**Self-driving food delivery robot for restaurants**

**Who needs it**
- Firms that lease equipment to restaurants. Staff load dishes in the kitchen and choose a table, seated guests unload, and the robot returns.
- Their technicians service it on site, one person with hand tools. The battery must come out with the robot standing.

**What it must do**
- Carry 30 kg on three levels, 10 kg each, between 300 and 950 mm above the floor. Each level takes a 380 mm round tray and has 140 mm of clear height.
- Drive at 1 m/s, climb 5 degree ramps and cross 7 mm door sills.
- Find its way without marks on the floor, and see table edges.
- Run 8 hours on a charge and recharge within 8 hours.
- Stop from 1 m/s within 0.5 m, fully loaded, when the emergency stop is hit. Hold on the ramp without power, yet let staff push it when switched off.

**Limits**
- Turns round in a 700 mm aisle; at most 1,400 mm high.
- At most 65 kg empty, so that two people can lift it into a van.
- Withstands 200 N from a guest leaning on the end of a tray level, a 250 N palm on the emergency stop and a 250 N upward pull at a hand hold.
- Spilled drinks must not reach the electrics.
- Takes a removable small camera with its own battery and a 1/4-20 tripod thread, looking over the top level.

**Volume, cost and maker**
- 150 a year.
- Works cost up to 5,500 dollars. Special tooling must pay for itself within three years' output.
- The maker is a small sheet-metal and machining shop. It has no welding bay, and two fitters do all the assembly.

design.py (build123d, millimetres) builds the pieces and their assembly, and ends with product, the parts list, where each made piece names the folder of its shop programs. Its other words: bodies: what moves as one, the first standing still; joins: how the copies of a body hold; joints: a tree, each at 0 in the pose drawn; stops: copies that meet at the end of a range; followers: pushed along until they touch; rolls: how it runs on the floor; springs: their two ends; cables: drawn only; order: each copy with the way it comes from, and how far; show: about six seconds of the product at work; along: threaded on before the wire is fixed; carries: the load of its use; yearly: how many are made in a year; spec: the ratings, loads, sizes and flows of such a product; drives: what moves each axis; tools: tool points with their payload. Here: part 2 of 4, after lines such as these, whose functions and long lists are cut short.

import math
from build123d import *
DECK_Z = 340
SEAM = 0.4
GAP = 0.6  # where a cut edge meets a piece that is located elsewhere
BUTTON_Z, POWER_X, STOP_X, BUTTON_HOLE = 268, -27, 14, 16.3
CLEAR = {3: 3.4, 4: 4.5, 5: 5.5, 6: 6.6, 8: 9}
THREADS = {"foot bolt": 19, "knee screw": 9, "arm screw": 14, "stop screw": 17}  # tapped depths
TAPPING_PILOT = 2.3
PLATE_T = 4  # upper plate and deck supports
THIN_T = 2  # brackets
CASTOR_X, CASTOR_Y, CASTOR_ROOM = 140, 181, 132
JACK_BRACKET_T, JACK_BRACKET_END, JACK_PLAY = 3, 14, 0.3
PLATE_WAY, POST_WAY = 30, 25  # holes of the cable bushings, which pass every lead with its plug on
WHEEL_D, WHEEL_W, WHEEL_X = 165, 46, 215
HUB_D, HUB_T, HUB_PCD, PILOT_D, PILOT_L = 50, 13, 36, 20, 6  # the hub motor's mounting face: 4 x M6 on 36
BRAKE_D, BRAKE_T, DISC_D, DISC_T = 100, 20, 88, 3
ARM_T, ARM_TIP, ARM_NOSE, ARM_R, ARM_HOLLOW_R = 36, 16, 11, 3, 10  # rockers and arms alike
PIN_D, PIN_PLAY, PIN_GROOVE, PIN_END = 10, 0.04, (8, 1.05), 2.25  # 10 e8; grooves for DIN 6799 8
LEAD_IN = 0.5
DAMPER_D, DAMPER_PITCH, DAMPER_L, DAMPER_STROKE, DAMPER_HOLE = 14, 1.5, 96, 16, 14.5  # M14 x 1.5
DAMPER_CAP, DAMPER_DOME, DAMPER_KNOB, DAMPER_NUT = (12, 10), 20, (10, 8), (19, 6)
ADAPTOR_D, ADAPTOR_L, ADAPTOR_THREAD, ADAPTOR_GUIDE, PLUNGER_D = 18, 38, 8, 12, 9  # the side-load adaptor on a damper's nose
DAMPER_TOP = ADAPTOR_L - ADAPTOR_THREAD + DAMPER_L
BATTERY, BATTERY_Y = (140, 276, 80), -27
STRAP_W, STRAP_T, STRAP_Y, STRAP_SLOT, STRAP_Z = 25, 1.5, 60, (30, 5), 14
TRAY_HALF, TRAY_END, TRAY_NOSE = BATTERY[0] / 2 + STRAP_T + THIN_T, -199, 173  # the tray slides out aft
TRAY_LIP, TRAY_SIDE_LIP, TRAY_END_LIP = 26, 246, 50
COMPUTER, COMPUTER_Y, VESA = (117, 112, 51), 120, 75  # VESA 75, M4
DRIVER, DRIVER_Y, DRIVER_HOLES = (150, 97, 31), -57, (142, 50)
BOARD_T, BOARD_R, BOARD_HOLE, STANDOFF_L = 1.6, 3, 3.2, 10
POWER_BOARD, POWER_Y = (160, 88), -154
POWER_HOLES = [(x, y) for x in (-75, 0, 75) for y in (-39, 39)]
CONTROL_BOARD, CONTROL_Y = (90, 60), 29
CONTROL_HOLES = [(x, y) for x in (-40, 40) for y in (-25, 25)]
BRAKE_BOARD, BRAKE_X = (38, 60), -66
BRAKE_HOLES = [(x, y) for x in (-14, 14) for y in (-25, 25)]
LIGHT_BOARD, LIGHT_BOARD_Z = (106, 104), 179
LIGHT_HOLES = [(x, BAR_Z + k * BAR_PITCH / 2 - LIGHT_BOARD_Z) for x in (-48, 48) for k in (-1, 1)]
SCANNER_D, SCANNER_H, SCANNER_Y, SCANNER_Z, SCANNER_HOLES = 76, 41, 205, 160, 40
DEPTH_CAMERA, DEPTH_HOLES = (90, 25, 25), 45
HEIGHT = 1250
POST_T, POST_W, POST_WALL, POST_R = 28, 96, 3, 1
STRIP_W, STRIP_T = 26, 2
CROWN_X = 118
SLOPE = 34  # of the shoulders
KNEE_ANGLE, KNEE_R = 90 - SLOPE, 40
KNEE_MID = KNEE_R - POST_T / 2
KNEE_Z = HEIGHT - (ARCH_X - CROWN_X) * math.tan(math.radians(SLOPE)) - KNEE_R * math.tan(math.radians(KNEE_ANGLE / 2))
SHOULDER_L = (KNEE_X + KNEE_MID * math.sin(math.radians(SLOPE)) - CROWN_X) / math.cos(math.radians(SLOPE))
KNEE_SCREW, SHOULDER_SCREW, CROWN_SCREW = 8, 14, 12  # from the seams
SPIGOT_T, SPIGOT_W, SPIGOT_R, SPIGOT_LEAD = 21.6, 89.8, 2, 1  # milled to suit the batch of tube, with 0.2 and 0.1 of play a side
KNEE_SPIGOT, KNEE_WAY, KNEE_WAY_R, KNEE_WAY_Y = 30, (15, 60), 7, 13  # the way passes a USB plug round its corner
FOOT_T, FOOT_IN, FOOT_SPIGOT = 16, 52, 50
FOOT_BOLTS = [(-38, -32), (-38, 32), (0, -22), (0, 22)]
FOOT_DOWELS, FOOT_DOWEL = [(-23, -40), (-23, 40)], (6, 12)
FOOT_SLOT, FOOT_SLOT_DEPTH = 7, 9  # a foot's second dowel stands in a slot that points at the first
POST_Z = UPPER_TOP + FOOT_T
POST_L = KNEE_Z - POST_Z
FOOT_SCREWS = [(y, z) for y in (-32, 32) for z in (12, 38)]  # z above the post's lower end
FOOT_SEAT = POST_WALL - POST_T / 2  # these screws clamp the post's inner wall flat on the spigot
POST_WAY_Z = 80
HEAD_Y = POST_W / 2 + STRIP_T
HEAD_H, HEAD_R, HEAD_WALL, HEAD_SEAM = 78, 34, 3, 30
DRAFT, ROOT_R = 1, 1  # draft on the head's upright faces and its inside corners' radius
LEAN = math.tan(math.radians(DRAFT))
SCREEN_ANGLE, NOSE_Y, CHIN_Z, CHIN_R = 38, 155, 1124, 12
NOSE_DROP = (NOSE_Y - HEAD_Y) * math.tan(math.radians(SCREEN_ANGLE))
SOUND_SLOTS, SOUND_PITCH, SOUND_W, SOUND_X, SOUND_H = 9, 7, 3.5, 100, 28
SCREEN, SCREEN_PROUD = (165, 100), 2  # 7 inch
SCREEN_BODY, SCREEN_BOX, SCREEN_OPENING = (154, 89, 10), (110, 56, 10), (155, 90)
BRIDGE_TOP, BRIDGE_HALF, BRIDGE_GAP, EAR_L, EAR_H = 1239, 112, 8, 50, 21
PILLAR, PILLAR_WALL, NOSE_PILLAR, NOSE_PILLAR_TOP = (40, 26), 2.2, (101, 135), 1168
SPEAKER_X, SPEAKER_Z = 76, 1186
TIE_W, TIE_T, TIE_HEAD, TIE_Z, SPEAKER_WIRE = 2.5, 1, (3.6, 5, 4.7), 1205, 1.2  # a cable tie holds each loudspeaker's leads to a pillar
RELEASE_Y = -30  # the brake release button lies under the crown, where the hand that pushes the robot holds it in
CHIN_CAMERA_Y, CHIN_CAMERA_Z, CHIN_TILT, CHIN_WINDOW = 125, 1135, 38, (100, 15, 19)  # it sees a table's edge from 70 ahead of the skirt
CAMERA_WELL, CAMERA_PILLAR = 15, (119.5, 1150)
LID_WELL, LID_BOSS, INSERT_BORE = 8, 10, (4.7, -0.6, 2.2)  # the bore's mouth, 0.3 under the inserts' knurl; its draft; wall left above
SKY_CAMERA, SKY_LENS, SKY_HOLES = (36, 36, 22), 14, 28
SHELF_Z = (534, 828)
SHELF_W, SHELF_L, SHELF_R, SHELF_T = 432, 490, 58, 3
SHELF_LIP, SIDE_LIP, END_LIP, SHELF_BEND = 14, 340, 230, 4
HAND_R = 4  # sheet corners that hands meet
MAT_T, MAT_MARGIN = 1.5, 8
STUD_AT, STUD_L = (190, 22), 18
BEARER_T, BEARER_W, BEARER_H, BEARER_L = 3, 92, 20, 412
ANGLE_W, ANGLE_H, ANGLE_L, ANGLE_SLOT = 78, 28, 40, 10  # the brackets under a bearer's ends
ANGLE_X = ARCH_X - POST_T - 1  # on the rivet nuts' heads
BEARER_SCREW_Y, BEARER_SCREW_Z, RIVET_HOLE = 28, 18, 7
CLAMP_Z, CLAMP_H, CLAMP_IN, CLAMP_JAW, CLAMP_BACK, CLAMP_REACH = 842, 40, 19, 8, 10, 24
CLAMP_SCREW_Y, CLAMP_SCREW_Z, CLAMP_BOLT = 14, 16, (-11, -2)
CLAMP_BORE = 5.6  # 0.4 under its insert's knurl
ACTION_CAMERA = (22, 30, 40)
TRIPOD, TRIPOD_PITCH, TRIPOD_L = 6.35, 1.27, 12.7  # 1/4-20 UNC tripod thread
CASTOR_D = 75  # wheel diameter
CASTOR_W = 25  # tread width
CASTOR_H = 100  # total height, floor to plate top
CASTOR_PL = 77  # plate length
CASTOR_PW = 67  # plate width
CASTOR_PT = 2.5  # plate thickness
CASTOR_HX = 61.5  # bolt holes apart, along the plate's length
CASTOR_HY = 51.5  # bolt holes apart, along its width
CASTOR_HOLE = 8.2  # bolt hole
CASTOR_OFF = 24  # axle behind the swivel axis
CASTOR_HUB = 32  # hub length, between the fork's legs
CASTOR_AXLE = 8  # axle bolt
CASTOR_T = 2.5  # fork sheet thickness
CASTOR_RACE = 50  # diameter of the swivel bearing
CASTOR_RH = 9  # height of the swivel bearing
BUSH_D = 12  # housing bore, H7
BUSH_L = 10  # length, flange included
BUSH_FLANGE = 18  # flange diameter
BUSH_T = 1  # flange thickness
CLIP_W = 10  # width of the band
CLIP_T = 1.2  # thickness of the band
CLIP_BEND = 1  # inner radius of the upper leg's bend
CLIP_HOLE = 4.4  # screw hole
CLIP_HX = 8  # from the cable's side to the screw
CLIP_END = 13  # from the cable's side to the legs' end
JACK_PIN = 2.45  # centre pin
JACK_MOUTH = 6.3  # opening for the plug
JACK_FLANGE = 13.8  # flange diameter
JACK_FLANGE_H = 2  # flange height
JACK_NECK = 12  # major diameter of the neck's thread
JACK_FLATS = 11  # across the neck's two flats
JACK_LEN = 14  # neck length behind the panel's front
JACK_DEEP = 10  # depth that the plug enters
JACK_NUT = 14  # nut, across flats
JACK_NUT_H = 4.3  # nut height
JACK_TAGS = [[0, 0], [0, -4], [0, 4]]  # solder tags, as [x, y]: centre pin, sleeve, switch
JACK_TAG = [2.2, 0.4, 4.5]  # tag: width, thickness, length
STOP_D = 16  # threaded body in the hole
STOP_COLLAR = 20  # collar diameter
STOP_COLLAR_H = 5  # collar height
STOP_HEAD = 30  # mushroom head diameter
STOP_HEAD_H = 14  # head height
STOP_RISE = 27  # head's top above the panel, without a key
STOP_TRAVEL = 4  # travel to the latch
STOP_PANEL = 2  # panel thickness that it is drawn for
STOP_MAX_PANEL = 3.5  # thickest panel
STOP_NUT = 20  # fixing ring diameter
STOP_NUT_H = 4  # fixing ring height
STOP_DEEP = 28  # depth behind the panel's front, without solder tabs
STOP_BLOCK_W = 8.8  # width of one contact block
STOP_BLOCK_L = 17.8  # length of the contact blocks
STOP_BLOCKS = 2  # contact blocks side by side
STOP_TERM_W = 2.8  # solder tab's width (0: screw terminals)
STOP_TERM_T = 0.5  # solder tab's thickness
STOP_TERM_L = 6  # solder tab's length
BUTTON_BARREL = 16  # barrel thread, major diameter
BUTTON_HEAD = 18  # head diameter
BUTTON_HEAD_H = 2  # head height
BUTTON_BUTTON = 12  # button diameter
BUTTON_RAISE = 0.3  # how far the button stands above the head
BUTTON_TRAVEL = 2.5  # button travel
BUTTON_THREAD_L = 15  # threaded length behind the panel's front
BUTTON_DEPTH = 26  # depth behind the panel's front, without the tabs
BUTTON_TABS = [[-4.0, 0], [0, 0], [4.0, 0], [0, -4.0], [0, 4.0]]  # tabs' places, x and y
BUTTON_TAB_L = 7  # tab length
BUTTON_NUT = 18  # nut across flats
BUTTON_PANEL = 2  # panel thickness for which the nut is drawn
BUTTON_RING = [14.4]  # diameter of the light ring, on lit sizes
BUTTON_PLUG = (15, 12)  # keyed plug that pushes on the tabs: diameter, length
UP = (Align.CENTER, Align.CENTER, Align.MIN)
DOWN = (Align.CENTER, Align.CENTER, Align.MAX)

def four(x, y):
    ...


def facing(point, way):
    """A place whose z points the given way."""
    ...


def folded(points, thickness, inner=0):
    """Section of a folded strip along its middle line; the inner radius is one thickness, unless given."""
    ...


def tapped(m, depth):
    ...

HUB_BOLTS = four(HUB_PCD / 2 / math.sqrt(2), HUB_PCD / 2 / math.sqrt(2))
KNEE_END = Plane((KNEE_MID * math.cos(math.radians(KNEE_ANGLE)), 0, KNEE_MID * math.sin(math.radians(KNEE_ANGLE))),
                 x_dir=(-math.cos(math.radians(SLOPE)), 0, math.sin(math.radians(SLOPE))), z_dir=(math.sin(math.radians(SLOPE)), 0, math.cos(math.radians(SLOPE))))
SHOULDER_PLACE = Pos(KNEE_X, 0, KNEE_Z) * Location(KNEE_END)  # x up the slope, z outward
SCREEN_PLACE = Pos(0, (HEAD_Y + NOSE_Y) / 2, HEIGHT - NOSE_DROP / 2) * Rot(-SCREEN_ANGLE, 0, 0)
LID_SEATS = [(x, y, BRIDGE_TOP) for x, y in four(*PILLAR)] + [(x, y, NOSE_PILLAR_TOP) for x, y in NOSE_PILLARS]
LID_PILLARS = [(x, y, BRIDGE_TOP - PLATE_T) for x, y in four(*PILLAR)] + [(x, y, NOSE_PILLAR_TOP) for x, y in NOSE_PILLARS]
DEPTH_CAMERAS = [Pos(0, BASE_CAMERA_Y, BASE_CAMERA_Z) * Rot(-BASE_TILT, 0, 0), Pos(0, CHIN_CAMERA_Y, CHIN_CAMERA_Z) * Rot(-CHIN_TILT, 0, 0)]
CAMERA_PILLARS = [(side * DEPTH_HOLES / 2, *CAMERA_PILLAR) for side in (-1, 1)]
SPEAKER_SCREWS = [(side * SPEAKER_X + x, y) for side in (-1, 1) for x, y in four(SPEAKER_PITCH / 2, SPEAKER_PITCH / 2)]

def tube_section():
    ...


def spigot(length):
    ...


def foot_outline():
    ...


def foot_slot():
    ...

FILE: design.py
def make_post_foot():
    """Stands on two dowels of the upper plate: a 6 H7 hole places it, a slot aims it."""
    plug, bolt_hole = spigot(FOOT_SPIGOT), tapped(8, THREADS["foot bolt"])
    with BuildPart() as foot:
        extrude(foot_outline(), amount=FOOT_T)
        with Locations((FOOT_SEAT + SPIGOT_T / 2, 0, FOOT_T)):
            add(plug)
        with Locations([Pos(x, y) * Rot(180, 0, 0) for x, y in FOOT_BOLTS]):
            add(bolt_hole, mode=Mode.SUBTRACT)
        with Locations([facing((FOOT_SEAT, y, FOOT_T + z), (-1, 0, 0)) for y, z in FOOT_SCREWS]):
            Hole(6 / 2)
        with Locations(facing((*FOOT_DOWELS[0], 0), (0, 0, -1))):
            CounterSinkHole(FOOT_DOWEL[0] / 2, FOOT_DOWEL[0] / 2 + LEAD_IN, FOOT_T, 90)
        extrude(foot_slot(), amount=FOOT_SLOT_DEPTH, mode=Mode.SUBTRACT)
        chamfer(foot.edges(Select.LAST).group_by(Axis.Z)[0], LEAD_IN)
    return foot.part


POST_HOLES = ([((-POST_T / 2, y, z), (-1, 0, 0), CLEAR[6]) for y, z in FOOT_SCREWS]
              + [((0, side * POST_W / 2, POST_L - KNEE_SCREW), (0, side, 0), CLEAR[4]) for side in (-1, 1)]
              + [((-POST_T / 2, side * BEARER_SCREW_Y, z - SHELF_T - BEARER_T - BEARER_SCREW_Z - POST_Z), (-1, 0, 0), RIVET_HOLE) for z in SHELF_Z for side in (-1, 1)]
              + [((-POST_T / 2, 0, POST_WAY_Z), (-1, 0, 0), POST_WAY)])
SHOULDER_HOLES = [((x, side * POST_W / 2, 0), (0, side, 0), CLEAR[4]) for x in (SHOULDER_SCREW, SHOULDER_L - CROWN_SCREW) for side in (-1, 1)]


def make_post():
    with BuildPart() as post:
        extrude(tube_section(), amount=POST_L)
        for at, way, d in POST_HOLES:
            with Locations(facing(at, way)):
                Hole(d / 2, POST_WALL)
    return post.part


def knee_outline():
    """The knee from the front, about the bend's centre, with both spigots at the tube's full thickness."""
    with BuildSketch() as outline:
        with BuildLine():
            Line((KNEE_MID, -KNEE_SPIGOT), (KNEE_MID, 0))
            bend = CenterArc((0, 0), KNEE_MID, 0, KNEE_ANGLE)
            PolarLine(bend @ 1, KNEE_SPIGOT, 90 + KNEE_ANGLE)
        trace(line_width=POST_T)
    return outline.sketch


KNEE_FACES = [Pos(KNEE_MID, 0, 0) * Rot(180, 0, 0), Location(KNEE_END) * Rot(0, 90, 0)]  # z out along each spigot
KNEE_WAY_DEPTH = KNEE_SPIGOT + (KNEE_MID + KNEE_WAY[0] / 2) * math.tan(math.radians(KNEE_ANGLE / 2))


def way_section():
    with BuildSketch() as section:
        RectangleRounded(*KNEE_WAY, KNEE_WAY_R)
    return section.sketch


def make_knee():
    """Joins post and shoulder. Two milled ways meet inside it, for the cables."""
    plug, way, screw_hole = spigot(KNEE_SPIGOT), way_section(), tapped(4, THREADS["knee screw"])
    with BuildPart() as knee:
        with BuildSketch():
            with Locations((KNEE_MID, 0)):
                Rectangle(POST_T, POST_W)
        revolve(axis=Axis((0, 0, 0), (0, -1, 0)), revolution_arc=KNEE_ANGLE)
        with Locations(KNEE_FACES):
            add(plug)
        for face, screw in zip(KNEE_FACES, (KNEE_SCREW, SHOULDER_SCREW)):
            extrude(face * Pos(0, 0, KNEE_SPIGOT) * way, amount=-KNEE_WAY_DEPTH, mode=Mode.SUBTRACT)
            with Locations([face * facing((0, side * SPIGOT_W / 2, screw), (0, side, 0)) for side in (-1, 1)]):
                add(screw_hole, mode=Mode.SUBTRACT)
    return knee.part


def make_shoulder():
    with BuildPart() as shoulder:
        extrude(Rot(0, 90, 0) * tube_section(), amount=SHOULDER_L + POST_T, dir=(1, 0, 0))
        split(bisect_by=Plane((SHOULDER_L - GAP, 0, 0), z_dir=(math.cos(math.radians(SLOPE)), 0, -math.sin(math.radians(SLOPE)))), keep=Keep.BOTTOM)
        for at, way, d in SHOULDER_HOLES:
            with Locations(facing(at, way)):
                Hole(d / 2, POST_WALL)
    return shoulder.part


def make_post_strip():
    """Covers a post's edge, from the deck up, and its knee. The origin is the bend's centre."""
    with BuildPart() as strip:
        with BuildSketch():
            with BuildLine():
                Line((KNEE_MID, DECK_Z - KNEE_Z), (KNEE_MID, 0))
                CenterArc((0, 0), KNEE_MID, 0, KNEE_ANGLE)
            trace(line_width=STRIP_W)
            with Locations((KNEE_MID, -KNEE_SCREW)):
                Circle(CLEAR[4] / 2, mode=Mode.SUBTRACT)
        extrude(amount=STRIP_T / 2, both=True)
    return strip.part


def make_shoulder_strip():
    y, lean = STRIP_W / 2, STRIP_W / 2 * math.tan(math.radians(SLOPE))
    with BuildPart() as strip:
        with BuildSketch():
            Polygon((SEAM, -y), (SHOULDER_L - GAP - lean, -y), (SHOULDER_L - GAP + lean, y), (SEAM, y), align=None)
            with Locations((SHOULDER_SCREW, 0), (SHOULDER_L - CROWN_SCREW, 0)):
                Circle(CLEAR[4] / 2, mode=Mode.SUBTRACT)
        extrude(amount=STRIP_T / 2, both=True)
    return strip.part


def on_shoulder(along, out):
    """x and z of a point of the right shoulder."""
    point = (SHOULDER_PLACE * Pos(along, 0, out)).position
    return point.X, point.Z


BRIDGE_Y = POST_W / 2 - POST_WALL
BRIDGE_SCREWS = [(side * on_shoulder(SHOULDER_L - CROWN_SCREW, 0)[0], BRIDGE_Y, on_shoulder(SHOULDER_L - CROWN_SCREW, 0)[1] - BRIDGE_TOP) for side in (-1, 1)]


def make_crown_bridge():
    """One of two angles, whose ears are screwed against the shoulders' walls."""
    t, half, slope = PLATE_T, EAR_H / 2, math.tan(math.radians(SLOPE))
    y, neck = BRIDGE_Y - t / 2, BRIDGE_TOP - 2 * t - 0.5
    root, tip = on_shoulder(SHOULDER_L - half * slope, -half), SHOULDER_L - EAR_L
    heel = on_shoulder(tip + 2, half)
    ear = [(BRIDGE_HALF - 2, neck), (BRIDGE_HALF - 2, root[1]), root, on_shoulder(tip + 2, -half), on_shoulder(tip, 2 - half), on_shoulder(tip, half - 2), heel, (heel[0] - (neck - heel[1]) / slope, neck)]
    with BuildPart() as bridge:
        extrude(Plane.YZ * folded([(BRIDGE_GAP / 2, -t / 2), (y, -t / 2), (y, root[1] - BRIDGE_TOP)], t), amount=BRIDGE_HALF, both=True)
        with BuildSketch(Plane.XZ.offset(-y)):
            Polygon([(x, z - BRIDGE_TOP) for x, z in ear], align=None)
            mirror(about=Plane.YZ)
        extrude(amount=t / 2, both=True)
        Hole(SKY_LENS / 2 + 1, t)
        with Locations((0, SKY_HOLES / 2)):
            Hole(4 / 2, t)
        with Locations(four(*PILLAR)[2:]):
            Hole(CLEAR[5] / 2, t)
        with Locations([facing(at, (0, 1, 0)) for at in BRIDGE_SCREWS]):
            Hole(4 / 2, t)
    return bridge.part


# ---- Head

def drafted(d, length):
    """A cone that widens by the draft from its small end, at z = 0, downward."""
    with BuildPart() as cone:
        Cone(d / 2 + length * LEAN, d / 2, length, align=DOWN)
    return cone.part


def roots(part, end):
    """The rims at the lower (0) or upper (-1) end of all drafted posts."""
    rims = []
    for face in part.faces().filter_by(GeomType.CONE):
        edges = [edge for edge in face.edges() if edge.geom_type != GeomType.LINE]
        free = max(edges, key=lambda edge: edge.center().Z * (1 + 2 * end))
        rims += [edge for edge in edges if abs(edge.center().Z - free.center().Z) > 1]
    return rims


def head_body(wall):
    """The crown's section, carried forward and down to the nose; with a wall, the room inside it, open at the top."""
    half = lambda z: CROWN_X - wall - (HEIGHT - z) * LEAN
    rear = lambda z: wall - HEAD_Y + (HEIGHT - HEAD_SEAM - z) * LEAN
    nose = lambda z: NOSE_Y - wall - (HEIGHT - NOSE_DROP - z) * LEAN
    floor, chin, top = HEIGHT - HEAD_H + wall, CHIN_Z + wall, HEIGHT + wall
    with BuildSketch() as section:
        Polygon((-half(floor), floor), (half(floor), floor), (half(top), top), (-half(top), top), align=None)
        fillet(section.vertices().group_by(Axis.Y)[0], HEAD_R - wall)
    with BuildSketch() as side:
        Polygon((rear(chin), chin), (nose(chin), chin), (nose(top + 1), top + 1), (rear(top + 1), top + 1), align=None)
        fillet(side.vertices().group_by(Axis.Y)[0].sort_by(Axis.X)[-1], CHIN_R - wall)
    ridge, down = Plane.XZ.offset(-HEAD_Y) * section.sketch, math.radians(SCREEN_ANGLE)
    with BuildPart() as body:
        extrude(ridge, amount=2 * HEAD_Y + 1, dir=(0, -1, 0))
        extrude(ridge, amount=2 * NOSE_Y, dir=(0, math.cos(down), -math.sin(down)))
        extrude(Plane.YZ * side.sketch, amount=2 * CROWN_X, both=True, mode=Mode.INTERSECT)
        fillet(body.faces().sort_by(Axis.Y)[0].edges().sort_by(Axis.Z)[:-1], ROOT_R if wall else 2)
    return body.part


def lid_underside(y):
    """Height of the lid's underside on the slope."""
    return HEIGHT - (y - HEAD_Y) * math.tan(math.radians(SCREEN_ANGLE)) - HEAD_WALL / math.cos(math.radians(SCREEN_ANGLE))


LID_KINK = HEAD_Y - HEAD_WALL * math.tan(math.radians(SCREEN_ANGLE / 2))


def head_room():
    """What lies inside the tub and above its rim. The rim is low where the bridge's ears and the cables pass."""
    low, step, far = HEIGHT - HEAD_SEAM - SEAM, BRIDGE_Y + GAP, 2 * NOSE_Y
    with BuildPart() as room:
        with BuildSketch(Plane.YZ):
            Polygon((-far, low), (step, low), (step + 3 * LEAN * HEAD_SEAM, HEIGHT - HEAD_WALL), (LID_KINK, HEIGHT - HEAD_WALL), (far, lid_underside(far)), (far, HEIGHT + far), (-far, HEIGHT + far), align=None)
        extrude(amount=far, both=True)
        add(head_body(HEAD_WALL))
    return room.part


def screw_wells():
    """The screws' heads go up inside the pillars. The camera's pillars are wide, so that its slanted screws go in and the wells still draw."""
    lid_well, camera_well = drafted(LID_WELL, HEAD_H), drafted(CAMERA_WELL, HEAD_H)
    lean = HEAD_WALL * math.sin(math.radians(CHIN_TILT))
    with BuildPart() as wells:
        with Locations(CAMERA_PILLARS):
            add(camera_well)
        split(bisect_by=Plane(DEPTH_CAMERAS[1]).offset(-HEAD_WALL), keep=Keep.BOTTOM)
        with BuildSketch(Plane.XY.offset(CHIN_CAMERA_Z)):
            with Locations([(x, CHIN_CAMERA_Y - lean / 2) for x, y, z in CAMERA_PILLARS]):
                SlotCenterToCenter(lean, CLEAR[3], rotation=90)
        extrude(amount=3 * HEAD_WALL, both=True)
        with Locations([(x, y, z - HEAD_WALL) for x, y, z in LID_PILLARS]):
            add(lid_well)
            Cylinder(CLEAR[4] / 2, HEAD_WALL, align=UP)
    return wells.part


def chin_window():
    """The depth camera looks down through this notch, which the mould's cavity forms without a slide."""
    wide, deep, high = CHIN_WINDOW
    with BuildPart() as window:
        with BuildSketch(Plane.XY.offset(CHIN_Z)):
            with Locations((0, NOSE_Y)):
                RectangleRounded(wide, 2 * deep, 6)
        extrude(amount=high, taper=3 * DRAFT)
    return window.part


def make_head_tub():
    outer, inner, wells, window = head_body(0), head_room(), screw_wells(), chin_window()
    posts = [(drafted(d, HEAD_H), tops) for d, tops in ((LID_WELL + 2 * PILLAR_WALL, LID_PILLARS), (CAMERA_WELL + 2 * PILLAR_WALL, CAMERA_PILLARS), (6, [(x, y, SPEAKER_Z) for x, y in SPEAKER_SCREWS]))]
    with BuildPart() as room:
        add(inner)
        for post, tops in posts:
            with Locations(tops):
                add(post, mode=Mode.SUBTRACT)
        fillet(roots(room.part, 0), ROOT_R)
        with Locations(DEPTH_CAMERAS[1] * Pos(0, -DEPTH_CAMERA[1] / 2)):  # the camera's slanted seat
            Box(DEPTH_CAMERA[0], 1.6 * DEPTH_CAMERA[1], DEPTH_CAMERA[2], align=UP)
    with BuildPart() as tub:
        add(outer)
        add([room.part, wells, window], mode=Mode.SUBTRACT)
        with BuildSketch(Plane.XY.offset(HEIGHT - HEAD_H)):  # sound slots in both lower corners
            with GridLocations(2 * CROWN_X, SOUND_PITCH, 2, SOUND_SLOTS):
                SlotOverall(2 * (CROWN_X - SOUND_X), SOUND_W)
        extrude(amount=SOUND_H, taper=DRAFT, mode=Mode.SUBTRACT)
        with Locations([(x, y, SPEAKER_Z) for x, y in SPEAKER_SCREWS]):
            Hole(TAPPING_PILOT / 2, 9.5)
        with BuildSketch(Plane.XY.offset(HEIGHT - HEAD_H)):  # for the brake release button
            with Locations((0, RELEASE_Y)):
                Circle(BUTTON_HOLE / 2)
        extrude(amount=HEAD_WALL, taper=-DRAFT, mode=Mode.SUBTRACT)
    return tub.part


def lid_posts(d, draft, under):
    """Cones from the inserts' seats up to a depth under the lid's face."""
    with BuildPart() as posts:
        with Locations(LID_SEATS):
            Cone(d / 2, d / 2 + HEAD_SEAM * math.tan(math.radians(draft)), HEAD_SEAM, align=UP)
        split(bisect_by=Plane.XY.offset(HEIGHT - under), keep=Keep.BOTTOM)
        split(bisect_by=Plane(SCREEN_PLACE).offset(-under), keep=Keep.BOTTOM)
    return posts.part


def make_head_lid():
    """Rear lip, top and the screen's slope."""
    w, seam, lean = HEAD_WALL, HEIGHT - HEAD_SEAM, HEAD_SEAM * LEAN
    bosses, bores = lid_posts(LID_BOSS, DRAFT, 1), lid_posts(*INSERT_BORE)
    with BuildSketch() as section:
        Polygon((-HEAD_Y, seam), (w - HEAD_Y, seam), (w - HEAD_Y + lean, HEIGHT - w), (LID_KINK, HEIGHT - w), (NOSE_Y, lid_underside(NOSE_Y)),
                (NOSE_Y - w * LEAN, HEIGHT - NOSE_DROP + w * LEAN * math.tan(math.radians(SCREEN_ANGLE))), (HEAD_Y, HEIGHT), (lean - HEAD_Y, HEIGHT), align=None)
        fillet(section.vertices().group_by(Axis.Y)[-1], 2)
        fillet(section.vertices().filter_by(lambda corner: abs(corner.Y - HEIGHT + w) < 0.01).sort_by(Axis.X)[0], ROOT_R)
    with BuildPart() as lid:
        extrude(Plane.YZ * section.sketch, amount=CROWN_X, both=True)
        with BuildSketch(Plane.XZ.offset(HEAD_Y + 1)):  # draft on the lip's ends
            Polygon((CROWN_X - lean, seam), (CROWN_X, seam), (CROWN_X, HEIGHT - w), align=None)
            mirror(about=Plane.YZ)
        extrude(amount=-2 * w, mode=Mode.SUBTRACT)
        add(bosses)
        fillet(roots(lid.part, -1), ROOT_R)
        add(bores, mode=Mode.SUBTRACT)
        with Locations((0, 0, HEIGHT)):
            Hole(SKY_LENS / 2 + GAP, 2 * w)
        with BuildSketch(Plane(SCREEN_PLACE)):
            RectangleRounded(*SCREEN_OPENING, 2)
        extrude(amount=w + 1, both=True, mode=Mode.SUBTRACT)
    return lid.part


# ---- Shelves

def flange(section, width, end):
    """A folded strip with round corners at its lowest (0) or highest (-1) edge."""
    with BuildPart() as strip:
        extrude(Plane.XZ * section, amount=width / 2, both=True)
        fillet(strip.edges().filter_by(Axis.X).group_by(Axis.Z)[end], HAND_R)
    return strip.part


def make_shelf():
    """A lip is turned up along each straight edge; the round corners stay open. The origin lies on top."""
    t, bend = SHELF_T, SHELF_T + SHELF_BEND
    lips = [(Rot(0, 0, turn) * Pos(reach / 2, 0), length) for turn, reach, length in ((0, SHELF_W, SIDE_LIP), (180, SHELF_W, SIDE_LIP), (90, SHELF_L, END_LIP), (270, SHELF_L, END_LIP))]
    section = folded([(-2 * bend, -t / 2), (-t / 2, -t / 2), (-t / 2, SHELF_LIP - t)], t, SHELF_BEND)
    strips = {length: flange(section, length, -1) for length in (SIDE_LIP, END_LIP)}
    with BuildPart() as shelf:
        with BuildSketch():
            RectangleRounded(SHELF_W, SHELF_L, SHELF_R)
            for place, length in lips:
                with Locations(place):
                    Rectangle(2 * bend, length, mode=Mode.SUBTRACT)
                    with GridLocations(0, length + t, 1, 2):
                        SlotOverall(2 * (bend + t), t, mode=Mode.SUBTRACT)  # bend reliefs
            with Locations(four(*STUD_AT)):
                Circle(5 / 2, mode=Mode.SUBTRACT)
        extrude(amount=-t)
        for place, length in lips:
            with Locations(place):
                add(strips[length])
    return shelf.part


def make_shelf_mat():
    with BuildPart() as mat:
        with BuildSketch():
            RectangleRounded(SHELF_W - 2 * MAT_MARGIN, SHELF_L - 2 * MAT_MARGIN, SHELF_R - MAT_MARGIN)
        extrude(amount=MAT_T)
    return mat.part


def make_shelf_bearer():
    """A channel from bracket to bracket. The origin lies on top."""
    t, y = BEARER_T, (BEARER_W - BEARER_T) / 2
    channel = flange(folded([(-y, -BEARER_H), (-y, -t / 2), (y, -t / 2), (y, -BEARER_H)], t), BEARER_L, 0)
    with BuildPart() as bearer:
        add(channel, rotation=(0, 0, 90))
        with Locations(four(*STUD_AT)):
            Hole(CLEAR[5] / 2)
    return bearer.part

def make_shelf_bracket():
    """An angle on a post."""
    t = BEARER_T
    angle = flange(folded([(-ANGLE_L, -t / 2), (-t / 2, -t / 2), (-t / 2, -ANGLE_H)], t), ANGLE_W, 0)
    with BuildPart() as bracket:
        add(angle)
        with BuildSketch():
            with Locations([(STUD_AT[0] - ANGLE_X, side * STUD_AT[1]) for side in (-1, 1)]):
                SlotOverall(ANGLE_SLOT, CLEAR[5])
        extrude(amount=-t, mode=Mode.SUBTRACT)
        with Locations([facing((0, side * BEARER_SCREW_Y, -BEARER_SCREW_Z), (1, 0, 0)) for side in (-1, 1)]):
            Hole(CLEAR[5] / 2, t)
    return bracket.part


def make_camera_clamp():
    """Straddles the post's rear edge. The origin lies at the corner between the post's inner face and its rear strip."""
    with BuildPart() as clamp:
        with BuildSketch() as plan:
            with Locations((-CLAMP_IN - 1, -CLAMP_BACK)):
                Rectangle(CLAMP_IN + 1 + POST_T + CLAMP_JAW, CLAMP_BACK + CLAMP_REACH, align=(Align.MIN, Align.MIN))
            fillet(plan.vertices(), 5)
            with Locations((-1, 0)):
                Rectangle(POST_T + 1, CLAMP_REACH, align=(Align.MIN, Align.MIN), mode=Mode.SUBTRACT)
        extrude(amount=CLAMP_H)
        with Locations(facing((-1, CLAMP_SCREW_Y, CLAMP_SCREW_Z), (-1, 0, 0))):
            Cylinder(CLAMP_BORE / 2, CLAMP_IN, align=UP, mode=Mode.SUBTRACT)
        with Locations(Pos(*CLAMP_BOLT) * Rot(180, 0, 0)):
            CounterBoreHole(6.8 / 2, 5.5, CLAMP_H - 6)
    return clamp.part


# ---- Circuit boards

def bare_board(size, holes):
    with BuildPart() as board:
        with BuildSketch():
            RectangleRounded(*size, BOARD_R)
            with Locations(holes):
                Circle(BOARD_HOLE / 2, mode=Mode.SUBTRACT)
        extrude(amount=BOARD_T)
    return board.part


def make_power_board():
    return bare_board(POWER_BOARD, POWER_HOLES)


def make_controller_board():
    return bare_board(CONTROL_BOARD, CONTROL_HOLES)


def make_brake_board():
    return bare_board(BRAKE_BOARD, BRAKE_HOLES)


def make_light_board():
    return bare_board(LIGHT_BOARD, LIGHT_HOLES)


# ---- Bought units

MOTOR_FACE = WHEEL_X - CASTOR_X - ARM_T / 2  # from the tyre's middle to the mounting face
ROTOR_D, ROTOR_W, ROTOR_BORE, COVER_T, MAGNET_T = 132, 44, 116, 4, 3
STACK_D, STACK_W, STACK_WEB, SLOTS, POLES = 108, 26, 12, 27, 30
MOTOR_AXLE, BEARING_D, BEARING_W, BEARING_SPLIT, BEARING_Z = 17, 35, 10, 26, 9  # two sealed 6003 bearings


def ring(outer, inner, high):
    with BuildPart() as part:
        Cylinder(outer / 2, high, align=UP)
        Hole(inner / 2)
    return part.part


def make_hub_motor_stator():
    """Mounting hub, hollow axle and the slotted stack."""
    with BuildPart() as stator:
        with BuildSketch():
            Circle(STACK_D / 2)
            with PolarLocations(STACK_D / 2 - 7, SLOTS):
                Rectangle(16, 4, mode=Mode.SUBTRACT)
        extrude(amount=STACK_W / 2, both=True)
        with Locations((0, 0, STACK_WEB / 2), Pos(0, 0, -STACK_WEB / 2) * Rot(180, 0, 0)):
            Cylinder(32, STACK_W, align=UP, mode=Mode.SUBTRACT)
        Cylinder(11, 2 * BEARING_Z)  # shoulders for the inner rings
        with Locations((0, 0, -MOTOR_FACE)):
            Cylinder(MOTOR_AXLE / 2, MOTOR_FACE + BEARING_Z + BEARING_W, align=UP)
            Cylinder(HUB_D / 2, HUB_T, align=UP)
            Cylinder(PILOT_D / 2 - 0.01, PILOT_L, align=DOWN)
            with Locations(HUB_BOLTS):
                Cylinder(6 / 2, HUB_T, align=UP, mode=Mode.SUBTRACT)
        chamfer(stator.edges().group_by(Axis.Z)[0], 0.5)
        with Locations((0, 0, -MOTOR_FACE - PILOT_L)):
            Cylinder(6.5, 4, align=UP, mode=Mode.SUBTRACT)  # the leads come out here
            Cylinder(4, MOTOR_FACE + PILOT_L, align=UP, mode=Mode.SUBTRACT)
    return stator.part


def make_hub_motor_winding():
    ends = ring(STACK_D - 4, STACK_D - 30, 3.5)
    with BuildPart() as winding:
        with PolarLocations(STACK_D / 2 - 8.5, SLOTS):
            Box(12, 3.8, STACK_W)
        with Locations((0, 0, STACK_W / 2), Pos(0, 0, -STACK_W / 2) * Rot(180, 0, 0)):
            add(ends)
    return winding.part


def make_hub_motor_magnets():
    with BuildPart() as magnets:
        with BuildSketch():
            Circle(ROTOR_BORE / 2)
            Circle(ROTOR_BORE / 2 - MAGNET_T, mode=Mode.SUBTRACT)
            with PolarLocations(ROTOR_BORE / 2 - MAGNET_T, POLES):
                Rectangle(1.6 * MAGNET_T, 1, mode=Mode.SUBTRACT)
        extrude(amount=STACK_W / 2, both=True)
    return magnets.part


def make_hub_motor_rotor():
    """Yoke and side covers, with the bearings' seats."""
    r, z, seat, end = ROTOR_D / 2, ROTOR_W / 2, BEARING_D / 2, BEARING_Z + BEARING_W
    cover = [(seat - 2, end), (seat, end), (seat, BEARING_Z), (seat + 4, BEARING_Z), (seat + 4, z - COVER_T), (ROTOR_BORE / 2, z - COVER_T)]
    with BuildPart() as rotor:
        with BuildSketch(Plane.XZ):
            Polygon((seat - 2, -z), (r, -z), (r, z), (0, z), (0, end + 1), (seat - 2, end + 1), *cover, *[(x, -y) for x, y in reversed(cover)], align=None)
        revolve(axis=Axis.Z)
    return rotor.part


BRAKE_FACE = HUB_T + BRAKE_T - MOTOR_FACE
DISC_Z = BRAKE_FACE - 2 * DISC_T


def make_hub_motor_brake():
    """Coil, springs and armature in one case on the fixed axle."""
    with BuildPart() as brake:
        with Locations((0, 0, BRAKE_FACE)):
            Cylinder(BRAKE_D / 2, BRAKE_T, align=DOWN)
            chamfer(brake.edges().filter_by(GeomType.CIRCLE), 1)
            Cylinder(BEARING_D / 2 + 2, 2 * DISC_T, align=DOWN, mode=Mode.SUBTRACT)
            Hole(MOTOR_AXLE / 2)
        with Locations((0, 0, DISC_Z - 0.2)):
            Cylinder(DISC_D / 2 + 1, DISC_T + 0.4, align=UP, mode=Mode.SUBTRACT)
    return brake.part


def make_hub_motor_brake_disc():
    """Splined to the rotor's inner cover."""
    with BuildPart() as disc:
        with Locations((0, 0, DISC_Z)):
            Cylinder(DISC_D / 2, DISC_T, align=UP)
            Cylinder(BEARING_D / 2 + 1, -ROTOR_W / 2 - DISC_Z, align=UP)
        Hole(BEARING_D / 2 - 2)
    return disc.part


def make_hub_motor_encoder():
    """Carries the Hall sensors and the encoder's read head."""
    return ring(60, 24, BOARD_T)


def make_bearing_inner_ring():
    return ring(BEARING_SPLIT - 0.06, MOTOR_AXLE, BEARING_W)


def make_bearing_outer_ring():
    return ring(BEARING_D, BEARING_SPLIT, BEARING_W)


def make_hub_motor_tyre():
    with BuildPart() as tyre:
        Cylinder(WHEEL_D / 2, WHEEL_W)
        fillet(tyre.edges().filter_by(GeomType.CIRCLE), 10)
        Hole(ROTOR_D / 2)
    return tyre.part


def make_damper_body():
    """Threaded all along, with its adjusting knob on top and the adaptor's sleeve on its nose. The sleeve's mouth, on z = 0, is the end stop for the plunger's cap."""
    with BuildPart() as body:
        Cylinder(ADAPTOR_D / 2, ADAPTOR_L, align=UP)
        Cylinder(DAMPER_D / 2, DAMPER_TOP, align=UP)
        rims = body.edges().filter_by(GeomType.CIRCLE).group_by(Axis.Z)
        chamfer(rims[0] + rims[-1], 2 * LEAD_IN)
        Cylinder(DAMPER_KNOB[0] / 2, DAMPER_TOP + DAMPER_KNOB[1], align=UP)
        Cylinder(PLUNGER_D / 2 + 0.05, ADAPTOR_L - ADAPTOR_THREAD, align=UP, mode=Mode.SUBTRACT)
    return body.part


def make_damper_plunger():
    """The rocker slides under its domed acetal cap. The sleeve takes that drag, so the piston rod behind is only pushed along its axis. The origin lies at the cap's tip."""
    r, high = DAMPER_CAP[0] / 2, DAMPER_CAP[1]
    rim = (r, DAMPER_DOME - math.sqrt(DAMPER_DOME ** 2 - r ** 2))
    with BuildPart() as plunger:
        with BuildSketch(Plane.XZ):
            with BuildLine():
                RadiusArc(rim, (0, 0), DAMPER_DOME)
                Polyline((0, 0), (0, high), (r, high), rim)
            make_face()
        revolve(axis=Axis.Z)
        with Locations((0, 0, high)):
            Cylinder(PLUNGER_D / 2, DAMPER_STROKE + ADAPTOR_GUIDE, align=UP)
    return plunger.part


BATTERY_SOCKET = (-45, -BATTERY[1] / 2 - 6, 60)


def make_battery():
    with BuildPart() as battery:
        Box(*BATTERY, align=UP)
        fillet(battery.edges().filter_by(Axis.Z), 6)
        chamfer(battery.edges().group_by(Axis.Z)[0], 1)
        with Locations(BATTERY_SOCKET):
            Box(18, 6, 10, align=(Align.CENTER, Align.MIN, Align.CENTER))  # XT60 socket
    return battery.part


def make_battery_strap():
    """Over the battery, out through a slot in each lip of the tray, and back up."""
    t, top = STRAP_T, THIN_T + BATTERY[2]
    half = [(0, top), (BATTERY[0] / 2, top), (BATTERY[0] / 2, STRAP_Z + STRAP_SLOT[1] / 2 - t), (TRAY_HALF + t, STRAP_Z + STRAP_SLOT[1] / 2 - t), (TRAY_HALF + t, 2 * TRAY_LIP),
            (TRAY_HALF, 2 * TRAY_LIP), (TRAY_HALF, STRAP_Z + STRAP_SLOT[1] / 2), (BATTERY[0] / 2 + t, STRAP_Z + STRAP_SLOT[1] / 2), (BATTERY[0] / 2 + t, top + t), (0, top + t)]
    with BuildPart() as strap:
        with BuildSketch(Plane.XZ):
            Polygon(half, align=None)
            mirror(about=Plane.YZ)
        extrude(amount=STRAP_W / 2, both=True)
    return strap.part


COMPUTER_PORTS = {"chin camera": (-1, -30), "screen": (-1, 0), "scanner": (-1, 40), "supply": (1, -40), "controller": (1, -16), "sky camera": (1, 8), "base camera": (1, 40)}
PORT_Z = 18


def make_computer():
    """Finned case, sockets on both sides, a Wi-Fi aerial."""
    with BuildPart() as computer:
        Box(*COMPUTER, align=UP)
        fillet(computer.edges().filter_by(Axis.Z), 6)
        with Locations((0, 0, COMPUTER[2])):
            with GridLocations(8, 0, 12, 1):
                Box(5, COMPUTER[1], 12, align=DOWN, mode=Mode.SUBTRACT)
        with Locations([(side * COMPUTER[0] / 2, y, PORT_Z) for side, y in COMPUTER_PORTS.values()]):
            Box(4, 14, 8, mode=Mode.SUBTRACT)
        with Locations((COMPUTER[0] / 2 - 6, COMPUTER[1] / 2 - 10, COMPUTER[2])):
            Cylinder(4, 50, align=UP)
        with GridLocations(VESA, VESA, 2, 2):
            Cylinder(4 / 2, 8, align=UP, mode=Mode.SUBTRACT)
    return computer.part


DRIVER_TERMINALS = {"left motor": (-52, 12), "right motor": (52, 12), "left encoder": (-52, 34), "right encoder": (52, 34), "supply": (52, -36), "can": (22, 34)}
DRIVER_FLANGE = 3


def make_motor_driver():
    with BuildPart() as driver:
        Box(*DRIVER[:2], DRIVER_FLANGE, align=UP)
        with GridLocations(*DRIVER_HOLES, 2, 2):
            Hole(CLEAR[4] / 2)
        Box(DRIVER[0] - 18, DRIVER[1], DRIVER[2] - 8, align=UP)
        with Locations([(x, y, DRIVER[2]) for x, y in DRIVER_TERMINALS.values()]):
            Box(20, 11, 8, align=DOWN)  # keyed terminal sockets
    return driver.part


def make_laser_scanner():
    with BuildPart() as scanner:
        Cylinder(SCANNER_D / 2, 20, align=UP)
        Cylinder(SCANNER_D / 2 - 3, SCANNER_H, align=UP)
        fillet(scanner.edges().group_by(Axis.Z)[-1], 5)
        with Locations((0, SCANNER_D / 2 - 3, SCANNER_H - 11)):
            Box(30, 10, 10, mode=Mode.SUBTRACT)  # optical window
        with GridLocations(SCANNER_HOLES, SCANNER_HOLES, 2, 2):
            Cylinder(3 / 2, 8, align=UP, mode=Mode.SUBTRACT)
    return scanner.part


def make_depth_camera():
    """Looks along +y."""
    with BuildPart() as camera:
        with BuildSketch(Plane.XZ):
            with Locations((0, DEPTH_CAMERA[2] / 2)):
                RectangleRounded(DEPTH_CAMERA[0], DEPTH_CAMERA[2], 10)
        extrude(amount=DEPTH_CAMERA[1] / 2, both=True)
        with Locations([facing((x, DEPTH_CAMERA[1] / 2, DEPTH_CAMERA[2] / 2), (0, 1, 0)) for x in (-30, -15, 5, 28)]):
            Hole(4.5, 1)
        with GridLocations(DEPTH_HOLES, 0, 2, 1):
            Cylinder(3 / 2, 8, align=UP, mode=Mode.SUBTRACT)
    return camera.part


def make_ceiling_camera():
    with BuildPart() as camera:
        Box(*SKY_CAMERA, align=DOWN)
        Cylinder(SKY_LENS / 2, HEIGHT - BRIDGE_TOP + PLATE_T - 0.5, align=UP)
        chamfer(camera.edges().group_by(Axis.Z)[-1], 1)
        with GridLocations(SKY_HOLES, 0, 2, 1):
            Hole(3 / 2, 7)
    return camera.part


def make_touch_screen():
    """The origin lies in the lid's face, which the cover glass overlaps; the sockets are in the box behind."""
    with BuildPart() as screen:
        with BuildSketch():
            RectangleRounded(*SCREEN, 4)
        extrude(amount=SCREEN_PROUD)
        chamfer(screen.edges().group_by(Axis.Z)[-1], 0.6)
        with Locations((0, 0, SCREEN_PROUD)):
            Box(SCREEN[0] - 12, SCREEN[1] - 14, 0.6, mode=Mode.SUBTRACT)
        with BuildSketch():
            RectangleRounded(*SCREEN_BODY[:2], 2)
        extrude(amount=-SCREEN_BODY[2])
        with Locations((0, 0, -SCREEN_BODY[2])):
            Box(*SCREEN_BOX, align=DOWN)
    return screen.part


def make_action_camera():
    with BuildPart() as camera:
        Box(*ACTION_CAMERA, align=UP)
        fillet(camera.edges().filter_by(Axis.Y), 4)
        with Locations((0, -ACTION_CAMERA[1] / 2, 20)):
            Box(17, 1, 24, mode=Mode.SUBTRACT)  # its screen
        with Locations(facing((0, ACTION_CAMERA[1] / 2, 28), (0, 1, 0))):
            Cylinder(7, 4, align=UP)
        with Locations((0, -7)):
            Cylinder(TRIPOD / 2, 8, align=UP, mode=Mode.SUBTRACT)
    return camera.part


def make_jack_body():
    with BuildPart() as body:
        Cylinder(JACK_NECK / 2, JACK_LEN, align=DOWN)
        Box(JACK_NECK, JACK_FLATS, 2 * JACK_LEN, mode=Mode.INTERSECT)  # two flats keep it from turning
        Cylinder(JACK_FLANGE / 2, JACK_FLANGE_H, align=UP)
        chamfer(body.edges().group_by(Axis.Z)[-1], 0.5)
        with Locations((0, 0, JACK_FLANGE_H)):
            Cylinder(JACK_MOUTH / 2, JACK_DEEP, align=DOWN, mode=Mode.SUBTRACT)
    return body.part


def make_jack_metal():
    wide, thick, long = JACK_TAG
    with BuildPart() as metal:
        with Locations((0, 0, JACK_FLANGE_H - JACK_DEEP)):
            Cylinder(JACK_PIN / 2, JACK_DEEP - 1, align=UP)
        fillet(metal.edges().group_by(Axis.Z)[-1], 0.3 * JACK_PIN)
        for x, y in JACK_TAGS:
            with Locations((x, y, -JACK_LEN - long / 2)):
                Box(wide, thick, long)
            with Locations(Location((x, y, -JACK_LEN - 0.65 * long), (90, 0, 0))):
                Cylinder(0.28 * wide, 2, mode=Mode.SUBTRACT)  # wire eye
    return metal.part


def make_jack_nut():
    with BuildPart() as nut:
        with BuildSketch(Plane.XY.offset(-JACK_BRACKET_T)):
            RegularPolygon(JACK_NUT / 2, 6, major_radius=False, rotation=30)
            Circle(JACK_NECK / 2 + 0.02, mode=Mode.SUBTRACT)
        extrude(amount=-JACK_NUT_H)
    return nut.part


def make_grommet(hole, panel):
    """A slit nylon snap bushing, which guards cables from a hole's edge."""
    r = hole / 2
    with BuildPart() as grommet:
        with BuildSketch(Plane.XZ):
            Polygon((r - 1.5, 2), (r + 2, 2), (r + 2, 0), (r - 0.05, 0), (r - 0.05, -panel - 0.1), (r + 0.5, -panel - 0.1), (r - 0.6, -panel - 4), (r - 1.5, -panel - 4), align=None)
        revolve(axis=Axis.Z)
        with PolarLocations(r, 4):
            Box(6, 2, panel + 4, align=DOWN, mode=Mode.SUBTRACT)
    return grommet.part


# ---- Fasteners

HEADS = {"ISO4762": {3: (5.5, 3), 4: (7, 4), 5: (8.5, 5), 6: (10, 6), 8: (13, 8), TRIPOD: (9.5, 6.35)}, "ISO7380": {3: (5.7, 1.65), 4: (7.6, 2.2), 5: (9.5, 2.75), 6: (10.5, 3.3), 8: (14, 4.4)},
         "ISO10642": {3: (6.72, 1.86)}, "TAPPING": {2.9: (5.5, 2.4)}}


def make_screw(standard, m, length):
    d, high = HEADS[standard][m]
    top = 0 if standard == "ISO10642" else high
    with BuildPart() as screw:
        with BuildSketch(Plane.XZ):
            with BuildLine():
                shank = [(0, top), (0, -length), (0.38 * m, -length), (m / 2, 0.12 * m - length)]
                if standard == "ISO10642":
                    Polyline(*shank, (m / 2, -high), (d / 2, 0), close=True)
                elif standard == "ISO4762":
                    Polyline(*shank, (m / 2, 0), (d / 2, 0), (d / 2, 0.9 * high), (d / 2 - 0.1 * high, high), close=True)
                else:
                    Polyline((0.22 * d, high), *shank, (m / 2, 0), (d / 2, 0), (d / 2, 0.15 * high))
                    RadiusArc((0.22 * d, high), (d / 2, 0.15 * high), 0.6 * d)
            make_face()
        revolve(axis=Axis.Z)
        with BuildSketch(Plane.XY.offset(top)):
            RegularPolygon((0.4 if standard == "ISO4762" else 0.3) * m, 6, major_radius=False)
        extrude(amount=-0.55 * high, mode=Mode.SUBTRACT)
    return screw.part


def make_nut(m, flats, high, collar=0):
    with BuildPart() as nut:
        with BuildSketch():
            RegularPolygon(flats / 2, 6, major_radius=False)
        extrude(amount=high)
        if collar:
            Cylinder(0.46 * flats, high + collar, align=UP)
        Hole(m / 2)
    return nut.part


def make_insert(m, length):
    with BuildPart() as insert:
        Cylinder(m / 2 + 0.5, length, align=DOWN)
        Hole(m / 2)
    return insert.part


def make_stud(m, length):
    with BuildPart() as stud:
        Cylinder(m / 2, length, align=UP)
        chamfer(stud.edges().group_by(Axis.Z)[-1], 0.6)
    return stud.part


def make_dowel(d, length):
    with BuildPart() as dowel:
        Cylinder(d / 2, length, align=UP)
        chamfer(dowel.edges().filter_by(GeomType.CIRCLE), d / 10)
    return dowel.part


def make_pin_clip():
    """DIN 6799 8, open toward +x."""
    with BuildPart() as clip:
        with BuildSketch():
            Circle(16 / 2)
            Circle(PIN_GROOVE[0] / 2, mode=Mode.SUBTRACT)
            Rectangle(16, 6.8, align=(Align.MIN, Align.CENTER), mode=Mode.SUBTRACT)
        extrude(amount=1)
    return clip.part


def make_rivet_nut():
    """As it is sold."""
    with BuildPart() as nut:
        Cylinder(5, 1, align=UP)
        Cylinder(RIVET_HOLE / 2, 14.5, align=DOWN)
        with Locations((0, 0, 1)):
            CounterBoreHole(5 / 2, 5.6 / 2, 10)
    return nut.part


def make_standoff(m, flats, length):
    with BuildPart() as standoff:
        with BuildSketch():
            RegularPolygon(flats / 2, 6, major_radius=False)
        extrude(amount=length)
        Cylinder(m / 2, 2 * m, align=DOWN)
        with Locations((0, 0, length)):
            Hole(m / 2, 2 * m)
    return standoff.part


def make_thumb_screw(length):
    with BuildPart() as screw:
        Cylinder(10, 4, align=UP)
        with PolarLocations(10, 20):
            Cylinder(0.6, 4, align=UP, mode=Mode.SUBTRACT)
        Cylinder(5 / 2, length, align=DOWN)
    return screw.part


# ---- Catalogue units

def make_castor_top():
    with BuildPart() as plate:
        with Locations((0, 0, -CASTOR_PT / 2)):
            Box(CASTOR_PL, CASTOR_PW, CASTOR_PT)
        fillet(plate.edges().filter_by(Axis.Z), 2.5 * CASTOR_PT)
        with GridLocations(CASTOR_HX, CASTOR_HY, 2, 2):
            Hole(CASTOR_HOLE / 2)
        with Locations((0, 0, -CASTOR_PT)):  # upper ball race
            Cone(0.36 * CASTOR_RACE, 0.46 * CASTOR_RACE, 0.45 * CASTOR_RH, rotation=(180, 0, 0), align=(Align.CENTER, Align.CENTER, Align.MIN))
        floor = CASTOR_PT + CASTOR_RH + CASTOR_T
        Cylinder(CASTOR_AXLE / 2 + 1, floor + 0.2, align=DOWN)  # king pin, riveted under the fork
        with Locations((0, 0, -floor - 0.2)):
            Cone(0.8 * CASTOR_AXLE + 1, 0.6 * CASTOR_AXLE, 0.3 * CASTOR_AXLE, rotation=(180, 0, 0), align=(Align.CENTER, Align.CENTER, Align.MIN))
        Cylinder(0.8 * CASTOR_AXLE, CASTOR_PT, mode=Mode.SUBTRACT)  # the pin's head lies sunk in the plate
    return plate.part


def make_castor_fork():
    top, axle = -CASTOR_PT - CASTOR_RH, CASTOR_D / 2 - CASTOR_H
    with BuildPart() as fork:
        with BuildSketch(Plane.YZ):  # bent sheet: a crown and two legs
            with Locations((0, top - CASTOR_H)):
                RectangleRounded(CASTOR_HUB + 2 * CASTOR_T, 2 * CASTOR_H, 2.5 * CASTOR_T)
                RectangleRounded(CASTOR_HUB, 2 * CASTOR_H - 2 * CASTOR_T, 1.5 * CASTOR_T, mode=Mode.SUBTRACT)
        extrude(amount=2 * CASTOR_D, both=True)
        with BuildSketch(Plane.XZ):  # outline from the side
            with Locations((-CASTOR_OFF, axle)):
                Circle(1.3 * CASTOR_AXLE)
            with Locations((0, top - CASTOR_RH / 2)):
                Rectangle(CASTOR_RACE, CASTOR_RH)
            make_hull()
        extrude(amount=CASTOR_D, both=True, mode=Mode.INTERSECT)
        with Locations((0, 0, top)):  # lower ball race
            Cone(CASTOR_RACE / 2, 0.46 * CASTOR_RACE, 0.5 * CASTOR_RH, align=(Align.CENTER, Align.CENTER, Align.MIN))
        with Locations((0, 0, top)):
            Cylinder(CASTOR_AXLE / 2 + 1.1, 3 * CASTOR_RH, mode=Mode.SUBTRACT)
        with Locations(Location((-CASTOR_OFF, 0, axle), (90, 0, 0))):
            Cylinder(CASTOR_AXLE / 2, CASTOR_HUB + 2 * CASTOR_T + 1.6 * CASTOR_AXLE)
        for side in (-1, 1):  # bolt head and nut
            with BuildSketch(Plane((-CASTOR_OFF, side * (CASTOR_HUB / 2 + CASTOR_T), axle), (1, 0, 0), (0, side, 0))):
                RegularPolygon(0.8 * CASTOR_AXLE, 6, major_radius=False)
            extrude(amount=0.65 * CASTOR_AXLE)
    return fork.part


def make_castor_wheel():
    with BuildPart() as wheel:
        with Locations(Location((-CASTOR_OFF, 0, CASTOR_D / 2 - CASTOR_H), (90, 0, 0))):
            Cylinder(CASTOR_D / 2, CASTOR_W)
        fillet(wheel.edges().filter_by(GeomType.CIRCLE), 0.16 * CASTOR_W)
        for side in (-1, 1):
            with Locations(Location((-CASTOR_OFF, side * CASTOR_W / 2, CASTOR_D / 2 - CASTOR_H), (90, 0, 0))):
                Cylinder(0.38 * CASTOR_D, 0.06 * CASTOR_W, mode=Mode.SUBTRACT)  # the rim lies in from the tread
                Cylinder(0.33 * CASTOR_D, 0.6 * CASTOR_W, mode=Mode.SUBTRACT)
        with Locations(Location((-CASTOR_OFF, 0, CASTOR_D / 2 - CASTOR_H), (90, 0, 0))):
            Cylinder(0.9 * CASTOR_AXLE + 2, CASTOR_HUB - 0.4)
            Cylinder(CASTOR_AXLE / 2 + 0.1, 2 * CASTOR_HUB, mode=Mode.SUBTRACT)
    return wheel.part


def make_pivot_bush():
    with BuildPart() as bush:
        Cylinder(BUSH_D / 2, BUSH_L - BUSH_T, align=DOWN)
        chamfer(bush.edges().group_by(Axis.Z)[0], LEAD_IN)
        Cylinder(BUSH_FLANGE / 2, BUSH_T, align=UP)
        Hole(PIN_D / 2)
    return bush.part


def make_cable_clip(d):
    end = d / 2 + CLIP_END
    r, b = d / 2 + CLIP_T / 2, CLIP_BEND + CLIP_T / 2  # to the middle of the band: the loop, the upper leg's bend
    zl, zu = r + CLIP_T / 2, 1.5 * CLIP_T + 0.2
    fall = math.asin((zl - zu - b) / (r + b))
    xb = (r + b) * math.cos(fall)
    deg = math.degrees(fall)
    with BuildPart() as band:
        with BuildLine(Plane.XZ) as path:
            Line((end, CLIP_T / 2), (0, CLIP_T / 2))
            CenterArc((0, zl), r, -90, -270 - deg)
            CenterArc((xb, zu + b), b, 180 - deg, 90 + deg)
            Line((xb, zu), (end, zu))
        with BuildSketch(Plane(origin=(end, 0, CLIP_T / 2), x_dir=(0, 1, 0), z_dir=(-1, 0, 0))):
            Rectangle(CLIP_W, CLIP_T)
        sweep(path=path.line)
        with Locations((d / 2 + CLIP_HX, 0)):
            Cylinder(CLIP_HOLE / 2, 10, mode=Mode.SUBTRACT)
        fillet(band.edges().filter_by(Axis.Z).group_by(Axis.X)[-1], 0.4 * CLIP_W)  # the legs' rounded ends
    return band.part


def make_stop_body():
    with BuildPart() as body:
        Cylinder(STOP_COLLAR / 2, STOP_COLLAR_H, align=(Align.CENTER, Align.CENTER, Align.MIN))
        fillet(body.edges().group_by(Axis.Z)[-1], 1.2)
        Cylinder(STOP_D / 2, STOP_MAX_PANEL + STOP_NUT_H + 2, rotation=(180, 0, 0), align=(Align.CENTER, Align.CENTER, Align.MIN))
        with Locations((0, 0, STOP_COLLAR_H)):
            Cylinder(0.41 * STOP_D + 0.15, 2 * STOP_TRAVEL + 2, mode=Mode.SUBTRACT)  # the head's stem slides here
    return body.part


def make_stop_head():
    with BuildPart() as head:
        with Locations((0, 0, STOP_RISE - STOP_HEAD_H / 2)):
            Cylinder(STOP_HEAD / 2, STOP_HEAD_H)
        fillet(head.edges().group_by(Axis.Z)[-1], 0.5 * STOP_HEAD_H)
        fillet(head.edges().group_by(Axis.Z)[0], 1.5)
        with Locations((0, 0, STOP_COLLAR_H - 0.8)):
            Cylinder(0.41 * STOP_D, STOP_RISE - STOP_COLLAR_H - 2, align=(Align.CENTER, Align.CENTER, Align.MIN))
        with BuildSketch(Plane.XY.offset(STOP_RISE)):  # arrows that show the way to turn
            for a in (0, 120, 240):
                SlotArc(CenterArc((0, 0), 0.19 * STOP_HEAD, a, 60), 0.035 * STOP_HEAD)
                with Locations(Location((0.19 * STOP_HEAD * math.cos(math.radians(a)), 0.19 * STOP_HEAD * math.sin(math.radians(a)), 0), (0, 0, a + 30))):
                    RegularPolygon(0.07 * STOP_HEAD, 3)
        extrude(amount=-0.7, mode=Mode.SUBTRACT)
    return head.part


def make_stop_nut():
    with BuildPart() as nut:
        with Locations((0, 0, -STOP_PANEL - STOP_NUT_H / 2)):
            Cylinder(STOP_NUT / 2, STOP_NUT_H)
            with PolarLocations(STOP_NUT / 2, 12):
                Cylinder(0.05 * STOP_NUT, STOP_NUT_H, mode=Mode.SUBTRACT)
            Cylinder(STOP_D / 2, STOP_NUT_H, mode=Mode.SUBTRACT)
    return nut.part


def make_stop_contacts():
    top = -STOP_MAX_PANEL - STOP_NUT_H - 2
    with BuildPart() as contacts:
        with Locations((0, 0, top - 3)):
            Box(STOP_COLLAR, STOP_COLLAR, 6)  # coupling on the body's end
        fillet(contacts.edges().filter_by(Axis.Z), 2)
        with Locations((0, 0, (top - 6 - STOP_DEEP) / 2)):
            with GridLocations(STOP_BLOCK_W, 0, STOP_BLOCKS, 1):
                Box(STOP_BLOCK_W - 0.3, STOP_BLOCK_L, STOP_DEEP + top - 6)
        with Locations((0, 0, -STOP_DEEP - STOP_TERM_L / 2)):
            with GridLocations(STOP_BLOCK_W, STOP_BLOCK_L - 1.6 * STOP_TERM_W, STOP_BLOCKS, 2):
                Box(STOP_TERM_W, STOP_TERM_T, STOP_TERM_L)
    return contacts.part


def make_button_body():
    with BuildPart() as body:
        with Locations((0, 0, BUTTON_HEAD_H / 2)):
            Cylinder(BUTTON_HEAD / 2, BUTTON_HEAD_H)
        chamfer(body.edges().sort_by(Axis.Z)[-1], 0.8)
        with Locations((0, 0, -BUTTON_THREAD_L / 2)):
            Cylinder(BUTTON_BARREL / 2, BUTTON_THREAD_L)
        with Locations((0, 0, -BUTTON_DEPTH / 2)):
            Cylinder(BUTTON_BARREL / 2 - 1, BUTTON_DEPTH)  # plastic switch block
        with Locations(*[(x, y, -BUTTON_DEPTH - BUTTON_TAB_L / 2) for x, y in BUTTON_TABS]):
            Box(0.5, 2.8, BUTTON_TAB_L)
        with Locations(*[Location((x, y, -BUTTON_DEPTH - BUTTON_TAB_L + 2), (0, 90, 0)) for x, y in BUTTON_TABS]):
            Cylinder(0.6, 1, mode=Mode.SUBTRACT)
        for ring in BUTTON_RING:  # light ring round the button
            with Locations((0, 0, BUTTON_HEAD_H)):
                Cylinder(ring / 2, 0.5, mode=Mode.SUBTRACT)
        with Locations((0, 0, BUTTON_HEAD_H - 2.6 - BUTTON_TRAVEL)):
            Cylinder(BUTTON_BUTTON / 2 + 0.1, 9, align=(Align.CENTER, Align.CENTER, Align.MIN), mode=Mode.SUBTRACT)
    return body.part


def make_button_cap():
    with BuildPart() as button:
        with Locations((0, 0, BUTTON_HEAD_H - 2.5)):
            Cylinder(BUTTON_BUTTON / 2, 2.5 + BUTTON_RAISE, align=(Align.CENTER, Align.CENTER, Align.MIN))
        fillet(button.edges().sort_by(Axis.Z)[-1], 0.25)
    return button.part


def make_button_nut():
    with BuildPart() as nut:
        with BuildSketch(Plane.XY.offset(-BUTTON_PANEL)):
            RegularPolygon(BUTTON_NUT / 2, 6, major_radius=False)
            Circle(BUTTON_BARREL / 2 + 0.04, mode=Mode.SUBTRACT)
        extrude(amount=-3)
    return nut.part


def make_button_plug():
    with BuildPart() as plug:
        with Locations((0, 0, -BUTTON_DEPTH)):
            Cylinder(BUTTON_PLUG[0] / 2, BUTTON_PLUG[1], align=DOWN)
        with Locations([(x, y, -BUTTON_DEPTH) for x, y in BUTTON_TABS]):
            Box(0.5, 2.8, BUTTON_TAB_L, align=DOWN, mode=Mode.SUBTRACT)
    return plug.part


TIE_R = LID_WELL / 2 + PILLAR_WALL + (BRIDGE_TOP - PLATE_T - TIE_Z + TIE_W / 2) * LEAN  # the pillar's radius there
TIE_LEADS = TIE_R + SPEAKER_WIRE / 2  # from the pillar's axis to the leads


def make_cable_tie():
    """Drawn closed round a pillar and, toward +x, two leads."""
    with BuildPart() as tie:
        with BuildSketch():
            for grown, mode in ((TIE_T, Mode.ADD), (0, Mode.SUBTRACT)):
                Circle(TIE_R + grown, mode=mode)
                with Locations((TIE_R, 0)):
                    SlotCenterToCenter(SPEAKER_WIRE, 2 * (SPEAKER_WIRE + grown), mode=mode)
        extrude(amount=TIE_W / 2, both=True)
        with Locations((-TIE_R - TIE_T / 2, 0)):
            Box(*TIE_HEAD, align=(Align.MAX, Align.CENTER, Align.CENTER))
    return tie.part
